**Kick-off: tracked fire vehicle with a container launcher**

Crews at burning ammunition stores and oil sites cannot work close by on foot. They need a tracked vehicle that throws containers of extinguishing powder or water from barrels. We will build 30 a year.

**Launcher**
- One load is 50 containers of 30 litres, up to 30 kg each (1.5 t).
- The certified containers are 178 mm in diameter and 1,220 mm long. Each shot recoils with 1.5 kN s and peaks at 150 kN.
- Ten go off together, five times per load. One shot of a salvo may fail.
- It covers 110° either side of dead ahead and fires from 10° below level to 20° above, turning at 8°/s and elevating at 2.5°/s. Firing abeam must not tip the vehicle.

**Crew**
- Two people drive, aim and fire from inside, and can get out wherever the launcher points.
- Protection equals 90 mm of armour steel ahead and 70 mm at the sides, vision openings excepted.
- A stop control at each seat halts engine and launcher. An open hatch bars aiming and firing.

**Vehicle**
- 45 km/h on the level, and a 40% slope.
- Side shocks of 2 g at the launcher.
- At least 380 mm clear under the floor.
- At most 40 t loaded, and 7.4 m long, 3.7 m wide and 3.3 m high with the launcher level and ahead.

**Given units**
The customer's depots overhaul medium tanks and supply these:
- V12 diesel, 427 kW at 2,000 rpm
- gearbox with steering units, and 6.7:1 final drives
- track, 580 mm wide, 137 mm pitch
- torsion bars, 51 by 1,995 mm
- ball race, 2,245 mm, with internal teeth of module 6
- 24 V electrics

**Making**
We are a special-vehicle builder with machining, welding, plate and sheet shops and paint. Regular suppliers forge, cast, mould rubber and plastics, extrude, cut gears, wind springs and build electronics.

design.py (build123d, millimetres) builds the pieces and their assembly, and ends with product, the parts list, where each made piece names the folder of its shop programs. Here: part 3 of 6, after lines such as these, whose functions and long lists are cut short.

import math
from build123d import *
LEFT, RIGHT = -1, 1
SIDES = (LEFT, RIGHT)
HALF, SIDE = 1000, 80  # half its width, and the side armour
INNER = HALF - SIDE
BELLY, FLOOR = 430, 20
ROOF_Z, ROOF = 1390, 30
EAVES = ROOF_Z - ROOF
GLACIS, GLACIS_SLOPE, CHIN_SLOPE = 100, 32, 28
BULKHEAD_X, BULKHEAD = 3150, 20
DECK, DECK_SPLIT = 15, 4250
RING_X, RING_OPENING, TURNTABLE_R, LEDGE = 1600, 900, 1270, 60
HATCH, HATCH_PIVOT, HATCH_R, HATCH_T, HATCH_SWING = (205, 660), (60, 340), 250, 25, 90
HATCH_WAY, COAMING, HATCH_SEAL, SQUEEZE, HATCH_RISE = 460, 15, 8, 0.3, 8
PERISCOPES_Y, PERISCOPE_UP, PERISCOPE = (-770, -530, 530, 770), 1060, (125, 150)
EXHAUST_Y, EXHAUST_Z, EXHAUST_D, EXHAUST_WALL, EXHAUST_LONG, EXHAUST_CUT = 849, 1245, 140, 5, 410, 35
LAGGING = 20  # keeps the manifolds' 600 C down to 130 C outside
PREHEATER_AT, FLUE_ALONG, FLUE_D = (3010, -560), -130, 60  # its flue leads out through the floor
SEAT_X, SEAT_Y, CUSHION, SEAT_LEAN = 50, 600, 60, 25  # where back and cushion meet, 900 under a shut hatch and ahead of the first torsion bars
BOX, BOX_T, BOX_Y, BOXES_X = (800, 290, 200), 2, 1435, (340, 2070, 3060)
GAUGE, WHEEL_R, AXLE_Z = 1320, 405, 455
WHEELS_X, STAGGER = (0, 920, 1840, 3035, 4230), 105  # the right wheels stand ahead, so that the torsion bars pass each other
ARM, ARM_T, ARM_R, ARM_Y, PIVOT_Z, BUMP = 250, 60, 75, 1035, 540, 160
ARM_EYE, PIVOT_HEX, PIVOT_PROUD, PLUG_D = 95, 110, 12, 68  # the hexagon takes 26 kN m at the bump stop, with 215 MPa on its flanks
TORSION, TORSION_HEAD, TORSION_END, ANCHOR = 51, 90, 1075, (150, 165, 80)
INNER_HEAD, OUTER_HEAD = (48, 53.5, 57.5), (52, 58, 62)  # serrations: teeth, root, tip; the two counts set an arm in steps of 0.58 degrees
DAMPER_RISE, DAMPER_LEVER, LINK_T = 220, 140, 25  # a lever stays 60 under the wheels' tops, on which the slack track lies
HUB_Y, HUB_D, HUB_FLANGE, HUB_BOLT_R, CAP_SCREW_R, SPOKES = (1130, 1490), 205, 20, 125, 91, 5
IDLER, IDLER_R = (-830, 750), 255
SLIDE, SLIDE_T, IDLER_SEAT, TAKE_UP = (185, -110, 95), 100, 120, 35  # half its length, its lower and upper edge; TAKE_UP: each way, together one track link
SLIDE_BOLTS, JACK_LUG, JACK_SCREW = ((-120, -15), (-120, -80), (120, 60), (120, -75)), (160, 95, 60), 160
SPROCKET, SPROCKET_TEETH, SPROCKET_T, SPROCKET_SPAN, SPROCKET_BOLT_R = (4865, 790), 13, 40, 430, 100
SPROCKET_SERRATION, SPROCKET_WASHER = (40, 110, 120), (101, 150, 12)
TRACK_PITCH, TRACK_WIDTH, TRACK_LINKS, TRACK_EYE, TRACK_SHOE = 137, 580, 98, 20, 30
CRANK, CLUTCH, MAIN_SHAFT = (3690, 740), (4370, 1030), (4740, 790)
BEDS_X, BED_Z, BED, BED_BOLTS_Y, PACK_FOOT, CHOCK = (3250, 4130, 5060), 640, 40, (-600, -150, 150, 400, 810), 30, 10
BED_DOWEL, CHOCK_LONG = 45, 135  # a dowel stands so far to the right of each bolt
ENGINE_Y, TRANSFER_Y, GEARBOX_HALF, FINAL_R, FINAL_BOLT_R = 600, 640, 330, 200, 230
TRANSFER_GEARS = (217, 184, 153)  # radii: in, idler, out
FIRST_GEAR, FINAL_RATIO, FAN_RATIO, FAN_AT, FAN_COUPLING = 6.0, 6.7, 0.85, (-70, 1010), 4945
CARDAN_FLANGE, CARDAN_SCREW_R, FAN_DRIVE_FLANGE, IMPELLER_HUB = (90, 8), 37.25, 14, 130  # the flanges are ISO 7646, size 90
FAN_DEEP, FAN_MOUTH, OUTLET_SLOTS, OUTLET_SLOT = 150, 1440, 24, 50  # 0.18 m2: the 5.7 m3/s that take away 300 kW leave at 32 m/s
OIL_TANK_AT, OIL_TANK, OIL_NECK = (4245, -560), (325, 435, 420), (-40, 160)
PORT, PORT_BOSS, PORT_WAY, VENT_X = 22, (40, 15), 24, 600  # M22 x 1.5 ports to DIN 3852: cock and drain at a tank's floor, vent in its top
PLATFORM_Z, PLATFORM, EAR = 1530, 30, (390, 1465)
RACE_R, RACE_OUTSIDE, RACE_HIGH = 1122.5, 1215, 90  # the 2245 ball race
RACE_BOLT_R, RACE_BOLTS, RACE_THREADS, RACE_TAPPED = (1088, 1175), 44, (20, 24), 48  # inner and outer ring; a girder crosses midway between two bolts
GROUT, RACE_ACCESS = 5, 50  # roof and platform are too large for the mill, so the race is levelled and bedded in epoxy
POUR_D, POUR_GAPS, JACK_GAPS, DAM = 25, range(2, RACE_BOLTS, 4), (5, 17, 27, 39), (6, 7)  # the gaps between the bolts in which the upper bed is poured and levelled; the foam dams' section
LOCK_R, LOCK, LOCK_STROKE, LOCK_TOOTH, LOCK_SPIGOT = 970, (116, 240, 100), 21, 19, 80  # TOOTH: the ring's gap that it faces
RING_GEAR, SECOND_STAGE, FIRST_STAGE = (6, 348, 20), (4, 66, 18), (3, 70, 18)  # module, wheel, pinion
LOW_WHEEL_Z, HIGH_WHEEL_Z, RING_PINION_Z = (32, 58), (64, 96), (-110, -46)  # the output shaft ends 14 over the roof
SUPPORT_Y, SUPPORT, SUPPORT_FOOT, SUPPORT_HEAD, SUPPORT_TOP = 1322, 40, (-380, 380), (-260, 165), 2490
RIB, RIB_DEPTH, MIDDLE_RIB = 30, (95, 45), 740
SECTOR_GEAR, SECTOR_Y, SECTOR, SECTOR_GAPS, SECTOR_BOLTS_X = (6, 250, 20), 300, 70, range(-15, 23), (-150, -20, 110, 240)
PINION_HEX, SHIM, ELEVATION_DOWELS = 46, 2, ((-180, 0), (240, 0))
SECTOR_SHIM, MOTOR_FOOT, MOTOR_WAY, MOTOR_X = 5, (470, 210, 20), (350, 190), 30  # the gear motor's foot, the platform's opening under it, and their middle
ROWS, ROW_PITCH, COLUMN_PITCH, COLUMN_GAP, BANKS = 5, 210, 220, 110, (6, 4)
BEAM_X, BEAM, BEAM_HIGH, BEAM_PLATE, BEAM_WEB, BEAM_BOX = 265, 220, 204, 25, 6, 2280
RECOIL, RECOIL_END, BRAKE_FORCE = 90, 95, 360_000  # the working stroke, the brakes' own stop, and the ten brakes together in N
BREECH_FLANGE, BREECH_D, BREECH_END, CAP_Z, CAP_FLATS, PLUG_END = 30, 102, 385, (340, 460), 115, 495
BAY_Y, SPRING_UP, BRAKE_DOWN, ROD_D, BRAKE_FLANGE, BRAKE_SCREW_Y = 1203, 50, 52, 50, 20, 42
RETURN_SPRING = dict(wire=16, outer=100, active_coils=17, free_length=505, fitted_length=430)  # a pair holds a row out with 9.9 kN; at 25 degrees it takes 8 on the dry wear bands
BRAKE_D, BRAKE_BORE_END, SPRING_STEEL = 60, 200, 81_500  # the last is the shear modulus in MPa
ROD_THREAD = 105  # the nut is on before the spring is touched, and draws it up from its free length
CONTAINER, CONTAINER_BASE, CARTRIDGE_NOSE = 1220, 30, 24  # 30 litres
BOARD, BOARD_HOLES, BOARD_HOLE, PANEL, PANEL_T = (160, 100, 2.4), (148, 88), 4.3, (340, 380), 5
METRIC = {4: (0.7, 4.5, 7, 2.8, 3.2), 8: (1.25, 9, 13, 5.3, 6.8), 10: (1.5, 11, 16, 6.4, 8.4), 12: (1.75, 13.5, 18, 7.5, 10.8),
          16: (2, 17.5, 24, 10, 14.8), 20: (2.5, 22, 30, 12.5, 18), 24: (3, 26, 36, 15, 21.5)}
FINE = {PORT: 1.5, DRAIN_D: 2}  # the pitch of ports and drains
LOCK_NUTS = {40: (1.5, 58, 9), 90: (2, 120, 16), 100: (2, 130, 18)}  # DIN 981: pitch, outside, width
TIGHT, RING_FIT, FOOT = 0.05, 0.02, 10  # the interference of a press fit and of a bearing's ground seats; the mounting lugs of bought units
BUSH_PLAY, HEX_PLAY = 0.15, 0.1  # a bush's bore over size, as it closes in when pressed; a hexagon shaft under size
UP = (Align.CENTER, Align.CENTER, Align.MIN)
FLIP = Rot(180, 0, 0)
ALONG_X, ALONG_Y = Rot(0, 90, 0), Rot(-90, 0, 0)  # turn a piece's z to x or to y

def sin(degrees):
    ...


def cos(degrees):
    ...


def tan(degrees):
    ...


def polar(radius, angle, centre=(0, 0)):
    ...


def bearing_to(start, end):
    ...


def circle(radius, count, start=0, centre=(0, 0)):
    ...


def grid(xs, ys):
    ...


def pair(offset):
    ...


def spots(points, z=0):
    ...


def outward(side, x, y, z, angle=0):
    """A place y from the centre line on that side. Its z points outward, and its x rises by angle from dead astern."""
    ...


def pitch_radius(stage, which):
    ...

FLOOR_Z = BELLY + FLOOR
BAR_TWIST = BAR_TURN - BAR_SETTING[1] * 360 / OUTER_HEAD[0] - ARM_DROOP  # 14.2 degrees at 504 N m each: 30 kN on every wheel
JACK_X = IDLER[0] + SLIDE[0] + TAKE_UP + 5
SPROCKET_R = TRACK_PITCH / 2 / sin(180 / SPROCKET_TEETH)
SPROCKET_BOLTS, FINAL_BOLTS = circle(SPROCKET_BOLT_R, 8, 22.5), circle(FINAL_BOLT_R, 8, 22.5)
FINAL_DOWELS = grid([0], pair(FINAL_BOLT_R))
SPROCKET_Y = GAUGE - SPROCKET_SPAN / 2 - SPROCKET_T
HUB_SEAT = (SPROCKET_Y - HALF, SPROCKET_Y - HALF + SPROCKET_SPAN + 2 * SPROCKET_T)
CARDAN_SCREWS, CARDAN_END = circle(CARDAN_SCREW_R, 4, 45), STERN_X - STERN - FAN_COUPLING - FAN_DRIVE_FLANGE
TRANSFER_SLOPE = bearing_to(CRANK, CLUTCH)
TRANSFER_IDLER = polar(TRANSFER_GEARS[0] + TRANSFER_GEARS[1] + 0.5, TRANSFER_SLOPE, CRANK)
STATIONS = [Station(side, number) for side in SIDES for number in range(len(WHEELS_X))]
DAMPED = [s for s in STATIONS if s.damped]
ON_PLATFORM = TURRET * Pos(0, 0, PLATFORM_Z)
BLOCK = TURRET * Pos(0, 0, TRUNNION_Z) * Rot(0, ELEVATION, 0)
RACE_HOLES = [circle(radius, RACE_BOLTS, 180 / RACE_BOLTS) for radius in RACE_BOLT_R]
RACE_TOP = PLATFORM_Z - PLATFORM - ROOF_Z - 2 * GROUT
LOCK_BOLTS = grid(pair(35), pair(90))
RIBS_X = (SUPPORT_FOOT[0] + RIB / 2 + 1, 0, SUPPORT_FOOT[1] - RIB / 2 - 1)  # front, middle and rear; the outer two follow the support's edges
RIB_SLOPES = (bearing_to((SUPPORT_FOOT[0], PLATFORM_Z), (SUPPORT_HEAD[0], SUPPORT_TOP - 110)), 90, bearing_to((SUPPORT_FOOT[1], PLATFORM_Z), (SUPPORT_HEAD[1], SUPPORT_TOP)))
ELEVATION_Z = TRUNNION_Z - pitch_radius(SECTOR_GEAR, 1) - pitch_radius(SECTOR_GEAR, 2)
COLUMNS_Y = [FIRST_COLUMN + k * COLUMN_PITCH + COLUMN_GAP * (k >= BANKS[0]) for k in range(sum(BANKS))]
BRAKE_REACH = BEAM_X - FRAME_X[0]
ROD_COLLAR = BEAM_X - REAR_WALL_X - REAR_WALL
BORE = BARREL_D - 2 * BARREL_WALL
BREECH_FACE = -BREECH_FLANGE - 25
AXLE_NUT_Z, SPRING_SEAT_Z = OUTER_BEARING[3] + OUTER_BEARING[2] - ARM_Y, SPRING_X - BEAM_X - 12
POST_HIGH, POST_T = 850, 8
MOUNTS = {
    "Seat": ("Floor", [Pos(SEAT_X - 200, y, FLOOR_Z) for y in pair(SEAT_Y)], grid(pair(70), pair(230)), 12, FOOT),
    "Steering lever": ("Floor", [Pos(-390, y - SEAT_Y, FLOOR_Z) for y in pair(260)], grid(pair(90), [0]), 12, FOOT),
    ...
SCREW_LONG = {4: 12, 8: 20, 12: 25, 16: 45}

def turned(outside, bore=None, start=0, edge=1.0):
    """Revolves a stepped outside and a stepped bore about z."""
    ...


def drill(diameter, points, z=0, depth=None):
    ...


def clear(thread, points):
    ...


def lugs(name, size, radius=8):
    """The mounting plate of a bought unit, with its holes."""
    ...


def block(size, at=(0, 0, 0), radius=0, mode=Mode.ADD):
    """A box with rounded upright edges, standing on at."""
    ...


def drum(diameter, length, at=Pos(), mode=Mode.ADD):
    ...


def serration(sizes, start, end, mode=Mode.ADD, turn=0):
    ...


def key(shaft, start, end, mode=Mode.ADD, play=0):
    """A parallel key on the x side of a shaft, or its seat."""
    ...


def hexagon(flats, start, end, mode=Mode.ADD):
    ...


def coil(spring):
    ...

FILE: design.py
def make_spring_rod():
    """Bolted through the beam, whose front face is z = 0; its collar stops the row's return."""
    seat = SPRING_SEAT_Z
    with BuildPart() as rod:
        turned([(24, seat - 2), (20, seat + 5), (ROD_D, -ROD_COLLAR), (70, 0), (24, BEAM_PLATE + 25)], start=seat - ROD_THREAD)
    return rod.part


def make_spring_seat():
    with BuildPart() as seat:
        turned([(RETURN_SPRING["outer"], 12), (66, 20)], [(25, 5), (ROD_D + 0.5, 20)])
    return seat.part


def make_return_spring():
    return coil(RETURN_SPRING)


# ---------------------------------------------------------------- standard parts

def hexagon_bolt(thread, long):  # ISO 4017
    _, _, flats, head, _ = METRIC[thread]
    with BuildPart() as bolt:
        drum(thread, long, FLIP)
        hexagon(flats, 0, head)
    return bolt.part


def hexagon_nut(thread):  # ISO 4032
    _, _, flats, _, high = METRIC[thread]
    with BuildPart() as nut:
        hexagon(flats, 0, high)
        drill(thread, [(0, 0)])
    return nut.part


def socket_screw(thread, long, head, high, socket):  # ISO 4762 and ISO 7380
    with BuildPart() as screw:
        drum(thread, long, FLIP)
        drum(head, high)
        hexagon(socket, high / 2, high, Mode.SUBTRACT)
    return screw.part


def shoulder_screw(long):  # ISO 7379, 25 with M20
    with BuildPart() as screw:
        turned([(20, -long - 0.25), (24.95, 0), (36, 16)], start=-long - 27, edge=0)
        hexagon(12, 8, 16, Mode.SUBTRACT)
    return screw.part


def lock_nut(thread):  # DIN 981
    _, outside, wide = LOCK_NUTS[thread]
    with BuildPart() as nut:
        turned([(outside, wide)], [(thread, wide)], edge=0)
        with PolarLocations(outside / 2, 4):
            Box(8, 10, 2 * wide, mode=Mode.SUBTRACT)
    return nut.part


def ring(bore, outside, wide):
    with BuildPart() as part:
        turned([(outside, wide)], [(bore, wide)], edge=0)
    return part.part


def raceway(bore, outside, wide, play, floats=0):
    land, rib = (bore + share * (outside - bore) + 2 * play for share in (0.35, 0.65))
    return [(land, wide / 4 - play - floats), (rib, wide * 3 / 4 + play + floats), (land, wide)]


def inner_ring(bore, outside, wide, *_):
    with BuildPart() as part:
        turned(raceway(bore, outside, wide, 0), [(bore, wide)])
    return part.part


def outer_ring(bore, outside, wide, *_, floats=0):
    with BuildPart() as part:
        turned([(outside, wide)], raceway(bore, outside, wide, 0.05, floats))
    return part.part


def parallel_key(shaft, start, end):  # DIN 6885 A
    with BuildPart() as part:
        key(shaft, start, end)
    return part.part


def screw_plug():  # M68 x 2
    with BuildPart() as plug:
        drum(PLUG_D, 28)
        hexagon(32, 12, 28, Mode.SUBTRACT)
    return plug.part


def dowel(diameter, long):  # ISO 2338
    with BuildPart() as pin:
        turned([(diameter, long)], edge=diameter / 10)
    return pin.part


def grease_nipple():  # DIN 71412 A
    with BuildPart() as nipple:
        turned([(8, 0), (4.5, 6), (6.5, 10)], start=-6, edge=0)
        hexagon(9, 0, 3)
    return nipple.part


def blanking_plug(hole, long):
    with BuildPart() as plug:
        turned([(hole + 0.6, 0), (hole + 8, 3)], start=-long, edge=0)
    return plug.part


def resin_bed(inner, outer, thread, holes, risers=(), jacks=()):
    """Poured under or over a ring of the ball race, once that has been set level."""
    with BuildPart() as bed:
        turned([(2 * outer, GROUT)], [(2 * inner, GROUT)], edge=0)
        clear(thread, holes)
        for x, y in risers:
            drum(POUR_D, GROUT + PLATFORM, Pos(x, y, 0))
        for x, y in jacks:
            drum(16, GROUT, Pos(x, y, 0), Mode.SUBTRACT)
    return bed.part


def set_screw(thread, long):  # ISO 4026
    with BuildPart() as screw:
        drum(thread, long, FLIP)
        hexagon(thread / 2, -0.6 * thread, 0, Mode.SUBTRACT)
    return screw.part


def flange_bolt(long):  # EN 1665, M12
    with BuildPart() as bolt:
        turned([(12, 0), (26, 3)], start=-long, edge=0)
        hexagon(18, 3, 11.5)
    return bolt.part


def wing_screw(long):  # DIN 316, M12
    with BuildPart() as screw:
        turned([(12, 0), (23, 14)], start=-long, edge=0)
        with BuildSketch(Plane.XZ):
            Polygon((-10, 4), (10, 4), (32, 20), (28, 33), (8, 14), (-8, 14), (-28, 33), (-32, 20), align=None)
        extrude(amount=2.5, both=True)
    return screw.part


def collar_plug(thread, long, way=0):  # DIN 908; a drain valve has a way through, and its flap is left out
    with BuildPart() as plug:
        turned([(thread, 0), (thread + 7, 5)], [(way, 5)], start=-long, edge=0)
        hexagon(way + 2 if way else thread // 2, -5, 5, Mode.SUBTRACT)
    return plug.part


def o_ring(bore, cord):
    with BuildPart() as seal:
        Torus((bore + cord) / 2, cord / 2)
    return seal.part


def bow_handle():
    with BuildPart() as handle:
        with BuildLine(Plane.XZ):
            FilletPolyline((-75, 0), (-75, 50), (75, 50), (75, 0), radius=20)
        with BuildSketch():
            with Locations((-75, 0)):
                Circle(7)
        sweep()
    return handle.part


def hose_union():
    """Its stud seals in a port; the hose is swaged into its ferrule."""
    with BuildPart() as union:
        turned([(PORT, 0), (20, 40)], start=-12, edge=0)
        hexagon(27, 0, 10)
        drill(9, [(0, 0)])
    return union.part


COCK_OUTLET = (45, 35)


def fuel_cock():
    """An angle cock, with its hose's union on x and its handle at its end. It is drawn open and in one"""
    with BuildPart() as cock:
        turned([(PORT, 0), (30, 55), (12, 68)], start=-12, edge=0)
        hexagon(32, 0, 12)
        drum(20, COCK_OUTLET[0], Pos(0, 0, COCK_OUTLET[1]) * ALONG_X)
        block((14, 70, 10), (0, 0, 68), 5)
        drum(10, 12 + COCK_OUTLET[1], Pos(0, 0, -12), Mode.SUBTRACT)
        drum(10, COCK_OUTLET[0], Pos(0, 0, COCK_OUTLET[1]) * ALONG_X, Mode.SUBTRACT)
    return cock.part


def hose_connector():
    """Joins a tank's neck and its filling hose, with a worm-drive clip on each."""
    with BuildPart() as sleeve:
        turned([(48, 4), (50, 16), (48, 26), (50, 38), (48, 42)], [(37.6, 22), (36, 42)], edge=0)
        for z in (10, 32):
            drum(10, 24, Pos(28, -12, z) * ALONG_Y)
    return sleeve.part


def spring_pin(diameter, long):  # ISO 8752, as fitted
    with BuildPart() as pin:
        turned([(diameter + TIGHT, long)], [(diameter - 5, long)], edge=0.6)
        block((diameter, 1, long), (diameter / 2, 0, 0), mode=Mode.SUBTRACT)
    return pin.part


def grommet(hole, long, wide=None):  # the sealing putty that is packed round loose cables is left out
    with BuildPart() as bush:
        for grow, start, end, mode in ((0.6, -long, 0, Mode.ADD), (8, 0, 3, Mode.ADD), (-8, -long, 3, Mode.SUBTRACT)):
            with BuildSketch(Plane.XY.offset(start)):
                SlotOverall(wide + grow, hole + grow) if wide else Circle((hole + grow) / 2)
            extrude(amount=end - start, mode=mode)
    return bush.part


def standoff():
    with BuildPart() as post:
        hexagon(7, 0, 15)
        drum(4, PANEL_T, FLIP)
        drill(4, [(0, 0)], 15, 11)
    return post.part


def thread(size, pitch, start, end, male=False, at=(0, 0)):
    return {"male": male, "d": size, "pitch": pitch, "from": [*at, start], "to": [*at, end]}


# ---------------------------------------------------------------- torsion bars and tracks

def torsion_bar(hand):  # the tank's own spare, hardened, rolled, and preset for one hand
    """Drawn as it lies under the standing vehicle, its outer head twisted against the inner; the smaller head passes through the pivot."""
    long = INNER + TORSION_END
    with BuildPart() as bar:
        drum(TORSION, long)
        serration(INNER_HEAD, 0, TORSION_HEAD)
        serration(OUTER_HEAD, long - TORSION_HEAD, long, turn=hand * BAR_TWIST)
    return bar.part


def track_link():
    """An OMSh link with its pin: five eyes at the pin, six at the far end, two windows for the sprocket, grousers and a guide horn."""
    pitch, eye, half = TRACK_PITCH, TRACK_EYE, TRACK_WIDTH / 2
    inner, outer = SPROCKET_SPAN / 2 - 10, SPROCKET_SPAN / 2 + SPROCKET_T + 10
    with BuildPart() as link:
        with BuildSketch(Plane.XZ):
            with Locations((pitch / 2, 0)):
                SlotCenterToCenter(pitch, 2 * eye)
            Polygon((eye + 4, 0), (eye + 10, -TRACK_SHOE), (pitch - eye - 10, -TRACK_SHOE), (pitch - eye - 4, 0), align=None)
            Polygon((42, -TRACK_SHOE), (pitch - 42, -TRACK_SHOE), (pitch - 47, 6), (47, 6), align=None, mode=Mode.SUBTRACT)
            with Locations((pitch, 0)):
                Circle(12, mode=Mode.SUBTRACT)
        extrude(amount=half, both=True)
        for side in SIDES:
            for near, far, start, end in ((35, 95, -eye, eye + 3), (140, inner, -eye, eye + 3), (outer, half + 2, -eye, eye + 3),
                                          (0, 35, pitch - eye - 3, pitch + eye), (95, 140, pitch - eye - 3, pitch + eye), (inner, outer, eye + 10, pitch + eye)):
                block((end - start, far - near + 3, 80), ((start + end) / 2, side * (near + far) / 2, -40), mode=Mode.SUBTRACT)
        drum(22, TRACK_WIDTH + 10, Pos(0, -half - 5, 0) * ALONG_Y)
        with BuildSketch(Plane.XY.offset(eye)):
            with Locations((pitch / 2, 0)):
                Rectangle(76, 40)
        extrude(amount=85, taper=8)
    return link.part


def track_pins(side, pitch):
    """Lays the links from the first road wheel round sprocket and idler, drawn taut."""
    first, last = (x - STAGGER * (side == RIGHT) for x in (WHEELS_X[0], WHEELS_X[-1]))
    rolling = WHEEL_R + TRACK_EYE
    under = (first - pitch / 2, TRACK_SHOE)
    pins = [polar(pitch, 180 - 2 * math.degrees(math.atan(pitch / 2 / rolling)), under), under]
    guides = [((last, AXLE_Z), rolling), (SPROCKET, SPROCKET_R), (IDLER, IDLER_R + TRACK_EYE), (pins[0], 0)]

    def step():
        return TRACK_PITCH if math.dist(pins[-1], SPROCKET) < SPROCKET_R + 0.01 else pitch

    def heading(centre, radius):
        far = math.dist(pins[-1], centre)
        onto = centre == SPROCKET and far ** 2 - radius ** 2 < step() ** 2
        aside = math.acos((far ** 2 + step() ** 2 - radius ** 2) / (2 * far * step())) if onto else math.asin(min(radius / far, 1))
        return bearing_to(pins[-1], centre) - math.degrees(aside)

    while len(pins) < TRACK_LINKS:
        if len(guides) > 1 and sin(heading(*guides[1]) - heading(*guides[0])) < 0 < cos(heading(*guides[1]) - heading(*guides[0])):
            guides.pop(0)
        pins.append(polar(step(), heading(*guides[0]), pins[-1]))
    return pins


def closed_track(side):
    """The pins' places once the play in the eyes has closed the loop."""
    short, long = TRACK_PITCH - 0.9, TRACK_PITCH + 0.9
    for _ in range(30):
        pitch = (short + long) / 2
        pins = track_pins(side, pitch)
        short, long = (pitch, long) if pins[0][0] - pins[-1][0] > 0 and math.dist(pins[0], pins[-1]) > pitch else (short, pitch)
    return pins


def track(side):  # the upper run is drawn taut, as in reverse; going ahead it sags onto the wheels
    link, pins = track_link(), closed_track(side)
    return Compound([link.moved(Pos(a[0], 0, a[1]) * Rot(0, -bearing_to(a, b), 0)) for a, b in zip(pins, pins[1:] + pins[:1])])


def sprocket_turn(side):
    """The angle at which a gullet holds the rearmost pin and the link's bar behind its eye."""
    return bearing_to(SPROCKET, max(closed_track(side))) + 0.71


# ---------------------------------------------------------------- bought units of the power pack

def splines(start, end, mode):
    """Six crowned splines on a 70 shaft, or their grooves in a hub; their play takes up what is left after lining up."""
    play = 0.2 * (mode == Mode.SUBTRACT)
    with BuildSketch(Plane.XY.offset(start)) as section:
        Circle(35 + play)
        with PolarLocations(0, 3, angular_range=180):
            Rectangle(78 + 2 * play, 14 + play)
    extrude(section.sketch, amount=end - start, mode=mode)


def exhaust_manifolds(grow=0):
    for side in SIDES:
        drum(100 + 2 * grow, 1340 + grow, Pos(side * 345, grow - 70, 290) * Rot(90, 0, 0))
    block((790 + 2 * grow, 70 + 2 * grow, 360 + 2 * grow), (0, -1405, EXHAUST_Z - CRANK[1] - 270 - grow), 20 + grow)  # collector


def engine_block():
    """The origin is on the crankshaft, at the flywheel end; the engine lies across the hull."""
    half = [(150, -265), (235, -90), (235, 110), (400, 400), (385, 480), (270, 545), (190, 520), (70, 300)]
    with BuildPart() as engine:
        with BuildSketch(Plane.XZ):
            Polygon(*half, *[(-x, z) for x, z in half[::-1]], align=None)
        extrude(amount=1380)
        for side in SIDES:
            with Locations(Pos(side * 325, -40, 500) * Rot(0, side * 30, 0) * Rot(90, 0, 0)):
                Box(130, 130, 1250, align=UP)  # camshaft cover
        exhaust_manifolds()
        block((110, 900, 110), (0, -880, 295), 10)  # injection pump
        drum(170, 380, Pos(0, -20, 380) * Rot(90, 0, 0))  # generator
        drum(EXHAUST_D - 2 * EXHAUST_WALL, 30, Pos(0, -1410, EXHAUST_Z - CRANK[1]) * Rot(90, 0, 0), Mode.SUBTRACT)
        for y in (BED_BOLTS_Y[0], BED_BOLTS_Y[3]):
            block((BEDS_X[1] - BEDS_X[0] + 60, CHOCK_LONG, PACK_FOOT), (0, y - ENGINE_Y + BED_DOWEL / 2, BED_Z - CRANK[1]), 10)
            clear(20, grid(pair(BEDS_X[1] - CRANK[0]), [y - ENGINE_Y]))
            drill(16, grid(pair(BEDS_X[1] - CRANK[0]), [y - ENGINE_Y + BED_DOWEL]))
        drum(90.2, 60, Rot(90, 0, 0), Mode.SUBTRACT)
        drum(260, 41, Pos(0, -59.5, 0) * Rot(90, 0, 0), Mode.SUBTRACT)
    return engine.part


def exhaust_lagging():
    """Laced round the manifolds, the collector, and the pipe as far as the hull's side; it has the engine's origin."""
    pipe, long = Pos(0, -1410, EXHAUST_Z - CRANK[1]) * Rot(90, 0, 0), 100
    with BuildPart() as jacket:
        exhaust_manifolds(LAGGING)
        drum(EXHAUST_D + 10 + 2 * LAGGING, long, pipe)
        drum(EXHAUST_D + 10, long, pipe, Mode.SUBTRACT)
        add(engine_block(), mode=Mode.SUBTRACT)
    return jacket.part


def crankshaft():
    with BuildPart() as shaft:
        turned([(250, -60), (90, 20), (70, TRANSFER_Y - ENGINE_Y + 90)], start=-100, edge=0)
        splines(TRANSFER_Y - ENGINE_Y, TRANSFER_Y - ENGINE_Y + 90, Mode.ADD)
    return shaft.part


def transfer_case():
    """Drawn in side view; the origin is on the input's axis, and z points to the left."""
    centres = [(x - CRANK[0], z - CRANK[1]) for x, z in (CRANK, TRANSFER_IDLER, CLUTCH)]
    with BuildPart() as case:
        with BuildSketch(Plane.XY.offset(-130)):
            for centre, radius in zip(centres, TRANSFER_GEARS):
                with Locations(centre):
                    Circle(radius + 16)
            with Locations(centres[1]):
                Rectangle(600, 300, rotation=TRANSFER_SLOPE)
        extrude(amount=130)
        with Locations((0, BED_Z - CRANK[1], TRANSFER_Y - BED_BOLTS_Y[4] - 10)):
            Box(BEDS_X[1] - BEDS_X[0] + 60, PACK_FOOT, 160, align=(Align.CENTER, Align.MIN, Align.CENTER))
        for diameter, aside in ((METRIC[20][1], 0), (16, BED_DOWEL)):
            with Locations(*[Pos(x - CRANK[0], BED_Z - CRANK[1], TRANSFER_Y - BED_BOLTS_Y[4] - aside) * ALONG_Y for x in BEDS_X[:2]]):
                Hole(diameter / 2, PACK_FOOT)
        for centre, radius in zip(centres, TRANSFER_GEARS):
            drum(2 * radius + 6, 61, Pos(*centre, -90.5), Mode.SUBTRACT)
            drum(100.2, 115, Pos(*centre, -115), Mode.SUBTRACT)
    return case.part


def transfer_gear(number):
    with BuildPart() as gear:
        turned([(100, 30), (2 * TRANSFER_GEARS[number], 90), (100, 114)], edge=0)
        if number != 1:
            splines(0, 90, Mode.SUBTRACT)
    return gear.part


MAIN_WHEEL_R = 250
INPUT_WHEEL_R = math.dist(CLUTCH, MAIN_SHAFT) - MAIN_WHEEL_R - 0.5


def gearbox_case():
    """Drawn in side view; the origin is on the main shaft."""
    front = (CLUTCH[0] - MAIN_SHAFT[0], CLUTCH[1] - MAIN_SHAFT[1])
    with BuildPart() as case:
        with BuildSketch():
            Circle(MAIN_WHEEL_R + 15)
            with Locations(front):
                Circle(INPUT_WHEEL_R + 15)
            with Locations((front[0] / 2, front[1] / 2)):
                Rectangle(440, 400, rotation=bearing_to((0, 0), front))
        extrude(amount=GEARBOX_HALF, both=True)
        with Locations((BEDS_X[1] - MAIN_SHAFT[0] - 30, BED_Z - MAIN_SHAFT[1], 0)):
            Box(BEDS_X[2] - BEDS_X[1] + 60, PACK_FOOT, 450, align=(Align.MIN, Align.MIN, Align.CENTER))
        for diameter, aside in ((METRIC[20][1], 0), (16, BED_DOWEL)):
            with Locations(*[Pos(x - MAIN_SHAFT[0], BED_Z - MAIN_SHAFT[1], -y - aside) * ALONG_Y for x, y in grid(BEDS_X[1:], BED_BOLTS_Y[1:3])]):
                Hole(diameter / 2, PACK_FOOT)
        fan_drive = Pos(FAN_COUPLING - MAIN_SHAFT[0], FAN_AT[1] - MAIN_SHAFT[1], -FAN_AT[0]) * Rot(0, -90, 0)
        drum(90, 200, fan_drive * Pos(0, 0, 20))
        drum(50.2, 400, fan_drive, Mode.SUBTRACT)
        drum(62, 41, fan_drive * Pos(0, 0, 399.5), Mode.SUBTRACT)
        for centre, radius in (((0, 0), MAIN_WHEEL_R), (front, INPUT_WHEEL_R)):
            drum(2 * radius + 6, 81, Pos(*centre, -40.5), Mode.SUBTRACT)
        drill(70.2, [(0, 0)])
        drum(70.2, GEARBOX_HALF + 121, Pos(*front, -GEARBOX_HALF), Mode.SUBTRACT)
    return case.part


def gearbox_shaft(start, end, radius):
    with BuildPart() as shaft:
        turned([(70, -40), (2 * radius, 40), (70, end)], start=start, edge=0)
        if end > TRANSFER_Y:
            splines(TRANSFER_Y, end, Mode.ADD)
    return shaft.part


def fan_drive():
    """The gearbox's bevel take-off; z = 0 is the back of its flange."""
    with BuildPart() as shaft:
        turned([(CARDAN_FLANGE[0], 0), (50, 400), (58, 440)], start=-FAN_DRIVE_FLANGE, edge=0)
        drill(8, CARDAN_SCREWS)
    return shaft.part

def cardan_shaft():
    """Two crosses and a sliding spline take up the 3 mm by which stern and gearbox may be out of line. It is drawn straight and in one, without its spigots"""
    (flange, thick), start, end = CARDAN_FLANGE, IMPELLER_HUB, CARDAN_END
    with BuildPart() as shaft:
        turned([(flange, start + thick), (54, start + 55), (40, end - 55), (54, end - thick), (flange, end)], start=start)
        for z, turn in ((start + 35, ALONG_X), (end - 35, ALONG_X), (start + 35, ALONG_Y), (end - 35, ALONG_Y)):
            drum(22, 64, Pos(0, 0, z) * turn * Pos(0, 0, -32))
        drill(METRIC[8][1], CARDAN_SCREWS, (start + end) / 2)
    return shaft.part


def main_clutch():
    with BuildPart() as clutch:
        turned([(300, 60), (400, 200), (440, 230), (160, 270)], [(70, 270)], edge=4)
    return clutch.part


def steering_unit():
    """The fixed part, with the band round the brake drum; z = 0 is the gearbox's flank."""
    with BuildPart() as unit:
        turned([(462, 200)], [(70.2, 20), (141, 41), (70.2, 69.5), (444, 200)], edge=0)
    return unit.part


def steering_drum():
    with BuildPart() as part:
        turned([(70, 20.5), (140, 40.5), (70, 70), (440, 260), (70, 328)], start=0.5, edge=0)
        splines(280, 328, Mode.ADD)
    return part.part


def toothed_coupling():
    with BuildPart() as sleeve:
        turned([(120, 40), (170, 60), (120, 100)], edge=2)
        splines(0, 48.5, Mode.SUBTRACT)
        splines(51.5, 100, Mode.SUBTRACT)
    return sleeve.part


def final_drive_case():
    """z = 0 is the hull's outer face, on the sprocket's axis."""
    offset = MAIN_SHAFT[0] - SPROCKET[0]
    with BuildPart() as case:
        turned([(2 * FINAL_R, 0), (2 * FINAL_BOLT_R + 56, 25), (160, SPROCKET_Y - HALF - 5)], start=-280, edge=3)
        drum(306, 61, Pos(0, 0, -120.5), Mode.SUBTRACT)
        drum(140.2, 200, Pos(0, 0, -100), Mode.SUBTRACT)
        drum(106, 81, Pos(offset, 0, -201), Mode.SUBTRACT)
        drum(70.2, 90, Pos(offset, 0, -290), Mode.SUBTRACT)
        clear(20, FINAL_BOLTS)
        drill(16, FINAL_DOWELS)
    return case.part


def final_drive_output():
    (start, end), (teeth, root, tip) = HUB_SEAT, SPROCKET_SERRATION
    with BuildPart() as shaft:
        turned([(300, -60), (140, start), (100, end + SPROCKET_WASHER[2] + 22)], start=-120, edge=0)
        serration((teeth, root - 0.06, tip - 0.06), start, end - 1)
    return shaft.part


def final_drive_input():
    with BuildPart() as shaft:
        turned([(70, -200.5), (100, -120.6)], start=-338, edge=0)
        splines(-338, -290, Mode.ADD)
    return shaft.part


def damper_body():
    """z = 0 is the hull's inner face; the neck passes through the armour."""
    with BuildPart() as damper:
        lugs("Damper", (200, 200), 20)
        turned([(120, 0), (190, 130)], [(60.2, 40), (150, 100.5), (0, 130)], start=INNER - ARM_Y + 5, edge=3)
        drum(60.2, FOOT, mode=Mode.SUBTRACT)
    return damper.part


def damper_shaft():
    lever = INNER - ARM_Y
    with BuildPart() as shaft:
        turned([(24, lever - LINK_T + 1), (36, lever), (60, 40.5), (145, 100)], start=lever - LINK_T - 30, edge=0)
        hexagon(41, lever - LINK_T + 1, lever)
    return shaft.part


# ---------------------------------------------------------------- bought units of the hull's outfit

def boxed(name, foot, size, radius=10):
    """A unit whose outside is a plain case on its lugs."""
    with BuildPart() as unit:
        lugs(name, foot)
        block(size, radius=radius)
    return unit.part


def seat():
    """A cushion on the floor, and a back that leans over the first two torsion bars."""
    with BuildPart() as chair:
        lugs("Seat", (180, 490))
        block((400, 400, CUSHION), radius=60)
        with Locations(Pos(200, 0, CUSHION) * Rot(0, SEAT_LEAN, 0)):
            with Locations((8, 0, -30)):
                Box(30, 260, 160, align=UP)
            with Locations((30, 0, 100)):
                Box(60, 360, 480, align=UP)
    return chair.part


def hand_lever(name, long):
    with BuildPart() as lever:
        lugs(name, (220, 60))
        block((120, 50, 110), radius=10)
        drum(22, long, Pos(0, 0, 100) * Rot(0, 12, 0))
        drum(36, 110, Pos(0, 0, 100) * Rot(0, 12, 0) * Pos(0, 0, long - 100))
    return lever.part


def escape_switch():
    """Stands beside the escape hatch, whose edge holds its plunger in; drawn pressed."""
    with BuildPart() as switch:
        lugs("Escape switch", (24, 72))
        block((24, 34, 28), radius=5)
        drum(8, 12, Pos(-20, 0, 7.5) * ALONG_X)
    return switch.part


def pedal_box():
    with BuildPart() as pedals:
        lugs("Pedal box", (90, 500))
        block((80, 400, 70), radius=10)
        for y in (-140, 0, 140):
            drum(24, 140, Pos(0, y, 40) * Rot(0, -35, 0))
            with Locations(Pos(0, y, 40) * Rot(0, -35, 0) * Pos(12, 0, 120)):
                Box(16, 90, 80)
    return pedals.part


BATTERY_POSTS = grid(pair(240), [0])


def battery():
    with BuildPart() as cell:
        lugs("Battery", (650, 120))
        block((585, 238, 220), radius=10)
        for x, y in BATTERY_POSTS:
            drum(20, 20, Pos(x, y, 220))
    return cell.part


def console():
    with BuildPart() as desk:
        lugs("Console", (290, 230))
        block((230, 270, 90), radius=10)
        block((190, 130, 4), (0, 50, 86), mode=Mode.SUBTRACT)  # monitor
        for x, diameter, high in ((-70, 40, 30), (0, 22, 20), (70, 26, 110)):  # stop button, arming key, joystick
            drum(diameter, high, Pos(x, -80, 90))
    return desk.part


def instrument_panel():
    with BuildPart() as panel:
        lugs("Instrument panel", (310, 60))
        block((250, 190, 80), radius=10)
        for x, y in grid((-75, 0), pair(42)):
            drum(60, 6, Pos(x, y, 80))
        drum(40, 30, Pos(80, 0, 80))  # stop button
    return panel.part


def canister(name, foot, diameter, long, turn=0):
    """A round unit that lies in a cradle on its lugs."""
    with BuildPart() as unit:
        lugs(name, foot)
        with Locations(Rot(0, 0, turn)):
            Box(long / 2, diameter / 2, diameter / 3, align=UP)
        with Locations(Pos(0, 0, FOOT + 5 + diameter / 2) * Rot(0, 0, turn) * ALONG_X):
            body = Cylinder(diameter / 2, long, mode=Mode.PRIVATE)
        add(body.fillet(diameter / 5, body.edges().filter_by(GeomType.CIRCLE)))
    return unit.part


def preheater():
    with BuildPart() as unit:
        add(canister("Preheater", (120, 500), 220, 400, 90))
        flue = Pos(0, FLUE_ALONG, -FLOOR - 5)
        drum(FLUE_D, 80, flue)
        drum(FLUE_D - 6, 100, flue, Mode.SUBTRACT)
    return unit.part


def oil_tank():
    """Stands on a pedestal ahead of the last torsion bars, and is filled through the engine deck."""
    with BuildPart() as tank:
        lugs("Oil tank", (100, 530))
        block((100, OIL_TANK[1] - 40, 130), radius=10)
        block(OIL_TANK, (OIL_TANK[0] / 2 - 80, 0, 130), 10)
        with Locations(OIL_NECK):
            drum(50, ROOF_Z - FLOOR_Z - 130, Pos(0, 0, 130))
            drum(57, 20, Pos(0, 0, ROOF_Z - FLOOR_Z - 10))
    return tank.part


def header_tank():
    with BuildPart() as tank:
        add(boxed("Header tank", (60, 680), (90, 600, 110), 20))
        turned([(57, -DECK - 5), (50, 0)], start=-DECK - 25, edge=0)  # filler and pressure cap
    return tank.part


def fan_housing(inset, top):
    with BuildSketch(mode=Mode.PRIVATE) as outline:
        Circle(330 - inset)
        Polygon((inset - 324, 60), (324 - inset, 60), (FAN_MOUTH / 2 - inset, top - 15), (FAN_MOUTH / 2 - inset, top), (inset - FAN_MOUTH / 2, top), (inset - FAN_MOUTH / 2, top - 15), align=None)
    return outline.sketch


def fan():
    """The housing draws at its middle, and widens upward to a mouth under the deck's outlet."""
    top = EAVES - FAN_AT[1] - 1
    with BuildPart() as unit:
        lugs("Fan", (770, 60))
        extrude(fan_housing(0, top), amount=FAN_DEEP)
        extrude(Pos(0, 0, 5) * fan_housing(5, top + 1), amount=FAN_DEEP - 10, mode=Mode.SUBTRACT)
        drum(440, 5, Pos(0, 0, FAN_DEEP - 5), Mode.SUBTRACT)
        turned([(60, 60), (80, 80), (60, 100)], edge=0)
    return unit.part


def camera():
    """Hangs under the block's front edge, below the powder's jet, and looks along the bores from under a hood."""
    with BuildPart() as unit:
        add(boxed("Camera", (60, 135), (150, 80, 80), 10))
        with Locations(Pos(-75, 0, 45) * Rot(0, -90, 0)):
            drum(60, 30)
            drum(54, 30, mode=Mode.SUBTRACT)
    return unit.part


def impeller():
    with BuildPart() as wheel:
        turned([(620, 22), (160, IMPELLER_HUB)], [(60.2, 59.8), (80.2, 80.2), (60.2, 101), (0, IMPELLER_HUB)], start=16, edge=0)
        with Locations((0, 0, 20)):
            with PolarLocations(265, 18):
                Box(85, 4, 120, align=UP)
        drill(8, CARDAN_SCREWS, IMPELLER_HUB, 16)
    return wheel.part


def headlight():
    """Its stem screws into the boss; it looks along -x."""
    with BuildPart() as lamp:
        drum(16, 20, FLIP)
        drum(36, 40)
        with BuildSketch(Plane.XZ.shift_origin((0, 0, 105))):
            with BuildLine():
                Polyline((-52, 0), (-52, 70), (-58, 70), (-58, 82), (-30, 82))
                RadiusArc((-30, 82), (70, 0), 110)
                Line((70, 0), (-52, 0))
            make_face()
        revolve(axis=Axis((0, 0, 105), (1, 0, 0)))
    return lamp.part


def headlight_lens():
    with BuildPart() as lens:
        turned([(140, 8)], edge=3)
    return lens.part


def small_lamp(name):
    with BuildPart() as lamp:
        lugs(name, (135, 50))
        turned([(76, 60)], edge=14)
    return lamp.part


def periscope():
    with BuildPart() as scope:
        lugs("Periscope", (PERISCOPE[0] + 20, 230))
        block((PERISCOPE[0] - 6, PERISCOPE[1] - 6, GLACIS + 150), (0, 0, -GLACIS - 80), 18)
        with Locations(Pos(-PERISCOPE[0] / 2, 0, 48) * Rot(0, GLACIS_SLOPE, 0)):
            Box(30, PERISCOPE[1] - 40, 26, mode=Mode.SUBTRACT)  # window
    return scope.part


HATCH_LIFT = COAMING + HATCH_SEAL * (1 - SQUEEZE)


def hatch_pivot():
    """The post's lug rises and turns in a quarter of a ring, whose ends stop it."""
    with BuildPart() as housing:
        lugs("Hatch pivot", (140, 90))
        turned([(70, 0)], start=-220, edge=0)
        drill(42.1, [(0, 0)])
        with BuildSketch(Plane.XY.offset(-100)):
            Polygon((-5, -5), (40, -5), (40, 40), (-5, 40), align=None)
            Circle(31, mode=Mode.INTERSECT)
        extrude(amount=30 + HATCH_RISE, mode=Mode.SUBTRACT)
    return housing.part


def hatch_post():
    top = HATCH_LIFT + HATCH_T
    with BuildPart() as post:
        turned([(42, FOOT + 0.3), (60, HATCH_LIFT), (30, top - 1), (24, top + 30)], start=-240, edge=0)
        drum(20, 110, Pos(0, 0, -240) * FLIP)  # the cam handle, folded down; it lifts the lid off its seal, swings it, and draws it shut
        hexagon(36, HATCH_LIFT, top - 1)
        block((29, 10, 30), (14.5, 0, -100))
    return post.part


def shackle():
    """Hangs by its pin, which lies on y."""
    with BuildPart() as bow:
        with BuildLine(Plane.YZ):
            FilletPolyline((-58, 0), (-58, -160), (58, -160), (58, 0), radius=57)
        with BuildSketch():
            with Locations((0, -58)):
                Circle(22)
        sweep()
        for side in SIDES:
            drum(100, 48, outward(side, 0, 34, 0))
        drum(48, 180, Pos(0, -90, 0) * ALONG_Y, Mode.SUBTRACT)
    return bow.part


def shackle_pin():
    with BuildPart() as pin:
        turned([(48, 82), (66, 99)], start=-82)
    return pin.part


def toggle_latch():
    """Its base is on the box's wall at z = 0, and its hook lies over the lid. It is drawn shut and in one"""
    with BuildPart() as latch:
        with BuildSketch(Plane.YZ):
            Polygon((-110, 0), (-45, 0), (-45, 7), (BOX_T, 7), (BOX_T, -20), (BOX_T + 3, -20), (BOX_T + 3, 12), (-110, 16), align=None)
        extrude(amount=14, both=True)
    return latch.part


# ---------------------------------------------------------------- bought units of the launcher

def toothed_race():
    """The ball race's inner ring, with a tooth gap on x; the flanks are drawn straight"""
    module, teeth, _ = RING_GEAR
    pitch, half = pitch_radius(RING_GEAR, 1), math.pi * module / 4 + 0.3
    gap = [(pitch - 0.85 * module, half + 0.85 * module * tan(20)), (pitch + 1.25 * module, half - 1.25 * module * tan(20))]
    gap = [(radius, -beside) for radius, beside in gap] + gap[::-1]
    with BuildPart() as race:
        turned([(2 * RACE_R - 0.2, 40), (2 * RACE_R + 30, 60), (2 * RACE_R - 0.2, RACE_HIGH)], edge=0)
        with BuildSketch():
            Polygon(*[polar(radius, 360 * k / teeth + math.degrees(beside / radius)) for k in range(teeth) for radius, beside in gap], align=None)
        extrude(amount=RACE_HIGH, mode=Mode.SUBTRACT)
        with Locations(*spots(RACE_HOLES[0], RACE_HIGH)):
            CounterBoreHole(METRIC[RACE_THREADS[0]][1] / 2, 16.5, RACE_THREADS[0])
    return race.part


def turning_race():
    with BuildPart() as race:
        turned([(2 * RACE_OUTSIDE, RACE_TOP)], [(2 * RACE_R, 39.9), (2 * RACE_R + 30.2, 60.1), (2 * RACE_R, RACE_TOP)], start=10, edge=0)
        drill(RACE_THREADS[1], RACE_HOLES[1], RACE_TOP, RACE_TAPPED)
    return race.part


COMB_Z, COMB_HIGH, COMB_TAIL = -85, 60, (-45, 10)


def lock_body():
    """Hangs under the platform, inside the ring's teeth; its motor stands up through the spigot, with a hexagon to wind it by hand."""
    with BuildPart() as body:
        block(LOCK, (0, 0, -LOCK[2]), 8)
        turned([(LOCK_SPIGOT - 0.1, PLATFORM), (76, PLATFORM + 120)])
        hexagon(19, PLATFORM + 120, PLATFORM + 135)
        drill(16, LOCK_BOLTS, 0, 36)
        long = COMB_TAIL[1] - COMB_TAIL[0] + LOCK_STROKE
        block((long, 120.1, COMB_HIGH + 0.1), (COMB_TAIL[0] + long / 2, 0, COMB_Z - 0.05), mode=Mode.SUBTRACT)
        block((LOCK[0] / 2, 96.1, COMB_HIGH + 0.1), (LOCK[0] / 4, 0, COMB_Z - 0.05), mode=Mode.SUBTRACT)
    return body.part


def lock_comb():
    """Five teeth that enter the ring's gaps; drawn withdrawn."""
    module, teeth, _ = RING_GEAR
    pitch, half = pitch_radius(RING_GEAR, 1), math.pi * module / 4 + 0.15
    tooth = [(pitch - 1.1 * module, half + 1.1 * module * tan(20)), (pitch + module, half - module * tan(20))]
    tooth = [(radius, -beside) for radius, beside in tooth] + tooth[::-1]
    edge = [polar(radius, 360 * k / teeth + math.degrees(beside / radius), (-LOCK_R - LOCK_STROKE, 0)) for k in range(-2, 3) for radius, beside in tooth]
    with BuildPart() as comb:
        with BuildSketch(Plane.XY.offset(COMB_Z)):
            Polygon((COMB_TAIL[1], -48), (edge[0][0], -48), *edge, (edge[-1][0], 48), (COMB_TAIL[1], 48), align=None)
        extrude(amount=COMB_HIGH)
        block((COMB_TAIL[1] - COMB_TAIL[0], 120, COMB_HIGH), (sum(COMB_TAIL) / 2, 0, COMB_Z))
    return comb.part


def slip_ring_body():
    with BuildPart() as body:
        lugs("Slip ring body", (150, 150))
        turned([(140, 170)], [(60, 20), (110.2, 60), (124, 80.4), (110.2, 170)], edge=0)
        drill(60, [(0, 0)])
    return body.part


def slip_ring_rotor():
    top = PLATFORM_Z - PLATFORM - FLOOR_Z - POST_HIGH
    with BuildPart() as rotor:
        turned([(110, 60.2), (122, 80.2), (110, top - 22), (136, top)], [(60, top)], start=22, edge=0)
        drill(8, circle(55, 4, 45), top, 18)
    return rotor.part


def traverse_motor():
    """Planetary gear, motor and brake, hanging from the flange at z = 0."""
    with BuildPart() as motor:
        lugs("Traverse motor", (112, 112), 14)
        turned([(65.9, 0), (96, 110), (104, 300), (96, 365)], [(30.1, 40), (60, 70.4), (0, 365)], start=-15, edge=2)
        drum(30.1, 30, Pos(0, 0, -5), Mode.SUBTRACT)
    return motor.part


def motor_shaft():
    low, high = LOW_WHEEL_Z[0] - 1, LOW_WHEEL_Z[1] + 1
    with BuildPart() as shaft:
        turned([(58, -40.2), (30, low), (24 + TIGHT, high)], start=-70.2, edge=0)
        key(24, low + 2, high - 2, play=0.04)
    return shaft.part


WORM_AXIS = Pos(0, -150, ELEVATION_Z - PLATFORM_Z) * Rot(90, 0, 0)  # at the pinion's middle, z to the left


def elevation_gear_motor():
    with BuildPart() as unit:
        block(MOTOR_FOOT, (MOTOR_X, 0, SHIM), 10)
        drum(260, 160, WORM_AXIS * Pos(0, 0, -230))
        drum(110, 35, WORM_AXIS * Pos(0, 0, -70))
        block((120, 140, 210), (135, 0, -50), 20)  # worm
        drum(130, 320, Pos(135, 0, -50) * FLIP)  # motor and brake
        drum(65.1, 120, WORM_AXIS * Pos(0, 0, -155), Mode.SUBTRACT)
        drum(202, 40.4, WORM_AXIS * Pos(0, 0, -170.2), Mode.SUBTRACT)
        drum(112, 2, WORM_AXIS * Pos(0, 0, -36), Mode.SUBTRACT)
        clear(16, MOUNTS["Elevation gear motor"][2])
        drill(16, ELEVATION_DOWELS)
    return unit.part


def elevation_shaft():
    half = SECTOR / 2
    with BuildPart() as shaft:
        turned([(200, -130), (65, -half), (40, half + 14)], start=-170, edge=0)
        hexagon(PINION_HEX - HEX_PLAY, -half, half - 1)
    return shaft.part


def brake_cylinder():
    """z = 0 is the front wall's face. The flange lies on it, so that the recoil presses it on; the bore's end is the row's stop."""
    with BuildPart() as cylinder:
        block((110, 64, BRAKE_FLANGE), (0, 0, -BRAKE_FLANGE), 8)
        turned([(BRAKE_D, BRAKE_BORE_END + 10)], [(48.1, BRAKE_BORE_END), (25.1, BRAKE_BORE_END + 10)], edge=0)
        clear(10, grid(pair(BRAKE_SCREW_Y), [0]))
    return cylinder.part


def brake_rod():
    """Reaches through the rear wall to the beam."""
    piston = BRAKE_BORE_END - RECOIL_END
    with BuildPart() as rod:
        turned([(48, piston), (25, BRAKE_REACH - 10), (36, BRAKE_REACH), (20, BRAKE_REACH + BEAM_PLATE + 21)], start=piston - 30, edge=0)
    return rod.part


def cartridge():
    """Bought sealed and certified; only its outside and its plug are drawn. z = 0 is the beam's front face."""
    with BuildPart() as unit:
        turned([(CARTRIDGE_NOSE, BREECH_FACE), (49.6, BREECH_END), (70, BREECH_END + 10), (30, CAP_Z[1] + 15), (14, PLUG_END)], start=BREECH_FACE - 22, edge=0)
    return unit.part


def container_base():
    """The cartridge's nose screws into it and draws it against the breech. That holds 15 kN, twice what a neighbour's recoil asks; its own shot tears it off."""
    with BuildPart() as base:
        drum(BORE - 2, CONTAINER_BASE)
        drum(CARTRIDGE_NOSE, CONTAINER_BASE - 3, mode=Mode.SUBTRACT)
    return base.part


def container():
    """A closed cardboard tube of agent."""
    with BuildPart() as tube:
        drum(BORE - 2, CONTAINER - CONTAINER_BASE, Pos(0, 0, CONTAINER_BASE))
    return tube.part


def container_wad():
    """The foam disc on a container's end, which grips the bore and keeps the weather out."""
    with BuildPart() as wad:
        drum(BORE + 2, 40)
    return wad.part


def row_harness():
    with BuildPart() as strip:
        lugs("Row harness", (2 * COLUMNS_Y[-1] + 60, 26), 5)
        for y in COLUMNS_Y:
            block((40, 26, 14), (y, 0, 0))  # socket, low enough to stay clear of the rear frame at full recoil
    return strip.part

# ---------------------------------------------------------------- the parts list, and the bodies that move as one

YEARLY = 30
ARMOUR, STEEL, SHEET, ALLOY, CAST, BRONZE = "alloy steel 42CrMo4", "structural steel S355", "steel DC01", "alloy steel 42CrMo4", "cast steel", "phosphor bronze"
RED, GREY, WHITE, GREEN, BLACK, BRIGHT, ZINC = "#b3141f paint", "#aab3bb paint", "#d9d6c8 paint", "#4d5a3c paint", "#25282a paint", "steel", "zinc steel"
PIECES, COPIES, PLACES, BODIES = {}, {}, {}, {"hull": []}


def listed(name, entry, shape, places):
    """Enters a piece in the parts list, and gives its copies. A place is a Location on the hull, or (body, Location)."""
    places = [place if isinstance(place, tuple) else ("hull", place) for place in places]
    PIECES[name], COPIES[name] = entry, [f"{name}-{k + 1}" for k in range(len(places))]
    for copy, (body, place) in zip(COPIES[name], places):
        PLACES[copy] = place
        BODIES.setdefault(body, []).append(copy)
    return [Compound.cast(shape.wrapped.Moved(place.wrapped)) for _, place in places]


def made(name, material, finish, places, **more):
    folder = name.lower().replace(" ", "_")
    return listed(name, {"folder": folder, "material": material, "finish": finish, **more}, globals()["make_" + folder](), places)


def bought(name, what, shape, places, kg=None, finish=None, **more):
    extras = {"grams": kg and round(kg * 1000), "finish": finish}
    return listed(name, {"bought": what, **{word: value for word, value in extras.items() if value}, **more}, shape, places)


def bolts(name, size, long, places, finish=ZINC):
    return bought(name, f"ISO4017 M{size}x{long}", hexagon_bolt(size, long), places, finish=finish)


def cap_screws(name, size, long, places, finish=ZINC):
    return bought(name, f"ISO4762 M{size}x{long}", socket_screw(size, long, 1.5 * size, size, {16: 14, 20: 17}[size]), places, finish=finish)


def ported(name, what, shape, size, long, places, kg, material="mild steel S235", finish=ZINC):
    """A fitting or plug that screws into a port or drain."""
    return bought(name, what, shape, places, kg, finish, material=material, threads=[thread(size, FINE[size], 0, -long, True)])


def nuts(name, size, places, finish=ZINC):
    return bought(name, f"ISO4032 M{size}", hexagon_nut(size), places, finish=finish)


def lock_nuts(name, size, places, finish="blackened steel"):
    pitch, _, wide = LOCK_NUTS[size]
    return bought(name, f"lock nut DIN 981 M{size}x{pitch}", lock_nut(size), places, finish=finish, material="steel C45", threads=[thread(size, pitch, 0, wide)])


def planned(threads):
    return [thread(*sizes) for sizes in threads]


def on(body, *places):
    return [(body, place) for place in places]


def within(frames, *places):
    """Every one of the places, in each of the frames, on that frame's body."""
    return [(body, frame * place) for body, frame in frames for place in places]


def up(z):
    return Pos(0, 0, z)


def carrier(name):
    """The body that each of a mounted unit's places belongs to."""
    host, places = MOUNTS[name][:2]
    if host == "Beam back":
        return [f"row {k + 1}" for k in range(ROWS)]
    return [{"Platform": "turntable", "Traverse base": "turntable", "Front wall": "block", "Block tray": "block"}.get(host, "hull")] * len(places)


def mounts(name):
    return list(zip(carrier(name), MOUNTS[name][1]))


def unit(name, what, shape, kg, finish, **more):
    return bought(name, what, shape, mounts(name), kg, finish, **more)


def screw_size(name):
    _, _, _, size, lug = MOUNTS[name]
    return size, SCREW_LONG[size] if lug < 30 else lug + 15


def mounting_screws(size, long):
    """The screws of every unit that takes this size; each unit's are noted for the order of assembly."""
    name, places = f"Screw M{size} x {long}", []
    for what, (_, _, holes, _, lug) in MOUNTS.items():
        if screw_size(what) == (size, long):
            own = within(mounts(what), *spots(holes, lug))
            COPIES[what + " screws"] = [f"{name}-{len(places) + k + 1}" for k in range(len(own))]
            places += own
    return bolts(name, size, long, places)


def all_of(*names):
    return [copy for name in names for copy in COPIES[name]]


def share(name, number, count):
    """The copies of a piece that belong to one of count like assemblies."""
    size = len(copies(name)) // count
    return copies(name)[number * size:(number + 1) * size]


def side_name(side):
    return "left" if side == LEFT else "right"


def rib_places(number):
    x, lean = RIBS_X[number], RIB_SLOPES[number]
    planes = [Plane((x, side * (SUPPORT_Y + SUPPORT), 0), x_dir=(0, side, 0), z_dir=(side * sin(lean), 0, -side * cos(lean))) for side in SIDES]
    return on("turntable", *[ON_PLATFORM * Location(plane) * up(-RIB / 2) for plane in planes])


def copies(what):
    return COPIES[what] if isinstance(what, str) else what


def joined(how, host, *others):
    """Joins each of the others to the host; where both come in numbers, they are shared out in their order."""
    joins = []
    for other in others:
        a, b = copies(host), copies(other)
        count = max(len(a), len(b))
        joins += [[b[k * len(b) // count], a[k * len(a) // count], how] for k in range(count)]
    return joins


def xyz(vector, digits=3):
    return [round(value, digits) for value in Vector(vector)]


def way_of(place, way=(0, 0, 1)):
    return xyz((place * Pos(way)).position - place.position, 6)


def hinge(body, carrier, place, axis=(0, 1, 0), **more):
    return {"name": body, "type": "hinge", "on": carrier, "moves": body, "at": xyz(place.position), "axis": list(axis), **more}


def couple(follows, drive, ratio, follower, driver, **more):
    return {"follows": follows, "drive": drive, "ratio": ratio, "between": [follower, driver], **more}


def put(what, travel, way=(0, 0, 1), frame=None):
    """Steps of assembly. Each copy comes from way, taken in its own frame unless one is given; those that come the same way share a step."""
    steps = {}
    for copy in copies(what):
        steps.setdefault(tuple(way_of(frame or PLACES[copy], way)), []).append(copy)
    return [{"put": names, "from": list(heading), "travel": travel} for heading, names in steps.items()]


def lower(what, travel, way=(0, 0, 1)):
    return put(what, travel, way, Pos())


def each(travel, *names, way=(0, 0, 1)):
    return [step for name in names for step in put(name, travel, way)]


def whole(travel, *names, way=(0, 0, 1)):
    """Puts bought units in with their moving parts; the first piece tells the way."""
    count = len(copies(names[0]))
    units = [[copy for name in names for copy in share(name, k, count)] for k in range(count)]
    return [{"put": parts, "from": way_of(PLACES[parts[0]], way), "travel": travel} for parts in units]


def group(name, steps, travel, way=(0, 0, 1), frame=Pos()):
    """Builds the steps aside, and puts the whole in."""
    return [{"group": name, "steps": steps}, {"put": ["@" + name], "from": way_of(frame, way), "travel": travel}]


def inboard(steps, aside=0):
    """Steps in the crew's compartment: the pieces are lowered through the ring, and carried to their place, or first so far to the right of it."""
    for step in steps:
        at = sum((PLACES[copy].position for copy in step["put"]), Vector()) / len(step["put"])
        off = Vector(step.pop("from")) * step.pop("travel")
        to_ring = [[0, aside, 0]] * bool(aside) + [xyz(Vector(RING_X, -aside, 850) - at - off)]
        step["path"] = [xyz(off), *to_ring * (at.X < BULKHEAD_X + 1), [0, 0, 1200]]
    return steps


def singly(what, travel):
    return [step for copy in copies(what) for step in put([copy], travel)]


def screwed(name, travel):
    count = len(MOUNTS[name][1])
    return [step for k in range(count) for step in put(share(name + " screws", k, count), travel)]


def fitted(name, travel, screws_travel, aside=0):
    return inboard(singly(name, travel)) + inboard(screwed(name, screws_travel), aside)


def bolted(travel, *names):
    return [step for name in names for step in put(name, travel) + put(name + " screws", 80)]


def cable(diameter, *runs, finish="black rubber"):
    """A run is a body, a frame on it and points in that frame."""
    points = [(body, (frame * Pos(point)).position) for body, frame, *way in runs for point in way]
    around = zip(points[:1] + points, points, points[1:] + points[-1:])
    return {"d": diameter, "finish": finish, "through": [[body, xyz(at, 1), xyz((after - before).normalized())] for (_, before), (body, at), (_, after) in around]}


def in_hull(*points):
    return "hull", Pos(), *points


def on_platform(*points):
    return "turntable", ON_PLATFORM, *points


def on_block(*points):
    return "block", BLOCK, *points


if __name__ == "__main__":
    # Frames that several pieces share
    arms = [(f"arm {s.name}", s.on_arm(ARM_Y)) for s in STATIONS]
    brackets = [("hull", outward(s.side, s.pivot, 0, PIVOT_Z)) for s in STATIONS]
    upright_brackets = [("hull", outward(s.side, s.pivot, 0, PIVOT_Z, 90)) for s in STATIONS]
    spindles = on("hull", *[outward(side, IDLER[0], ARM_Y, IDLER[1]) for side in SIDES])
    slide_bolts = on("hull", *[outward(side, IDLER[0] + x, HALF + SLIDE_T, IDLER[1] + z) for side in SIDES for x, z in SLIDE_BOLTS])
    jacks = on("hull", *[Location(Plane((JACK_X, side * (HALF + SLIDE_T / 2), IDLER[1]), x_dir=(0, 0, -side), z_dir=(1, 0, 0))) for side in SIDES])
    axles = within(arms, Pos(ARM, 0, 0)) + spindles
    wheels = [(f"wheel {s.name}", outward(s.side, s.x, GAUGE, AXLE_Z, 30 - 23 * k)) for k, s in enumerate(STATIONS)]
    idlers = [(f"{side_name(side)} idler", outward(side, IDLER[0], GAUGE, IDLER[1])) for side in SIDES]
    hubs = wheels + idlers
    twin = (up(HUB_FLANGE / 2), FLIP * up(HUB_FLANGE / 2))
    levers = [(f"damper {s.name}", s.on_arm(ARM_Y, rise=DAMPER_RISE)) for s in DAMPED]
    link_pins = [(f"link {s.name}", s.on_arm(ARM_Y, DAMPER_LEVER)) for s in DAMPED]
    damped_arms = [arm for s, arm in zip(STATIONS, arms) if s.damped]
    links = [(body, outward(s.side, pin.position.X, ARM_Y - LINK_T - 0.25, pin.position.Z, 90)) for s, (body, pin) in zip(DAMPED, link_pins)]
    finals = [("hull", outward(side, SPROCKET[0], HALF, SPROCKET[1])) for side in SIDES]
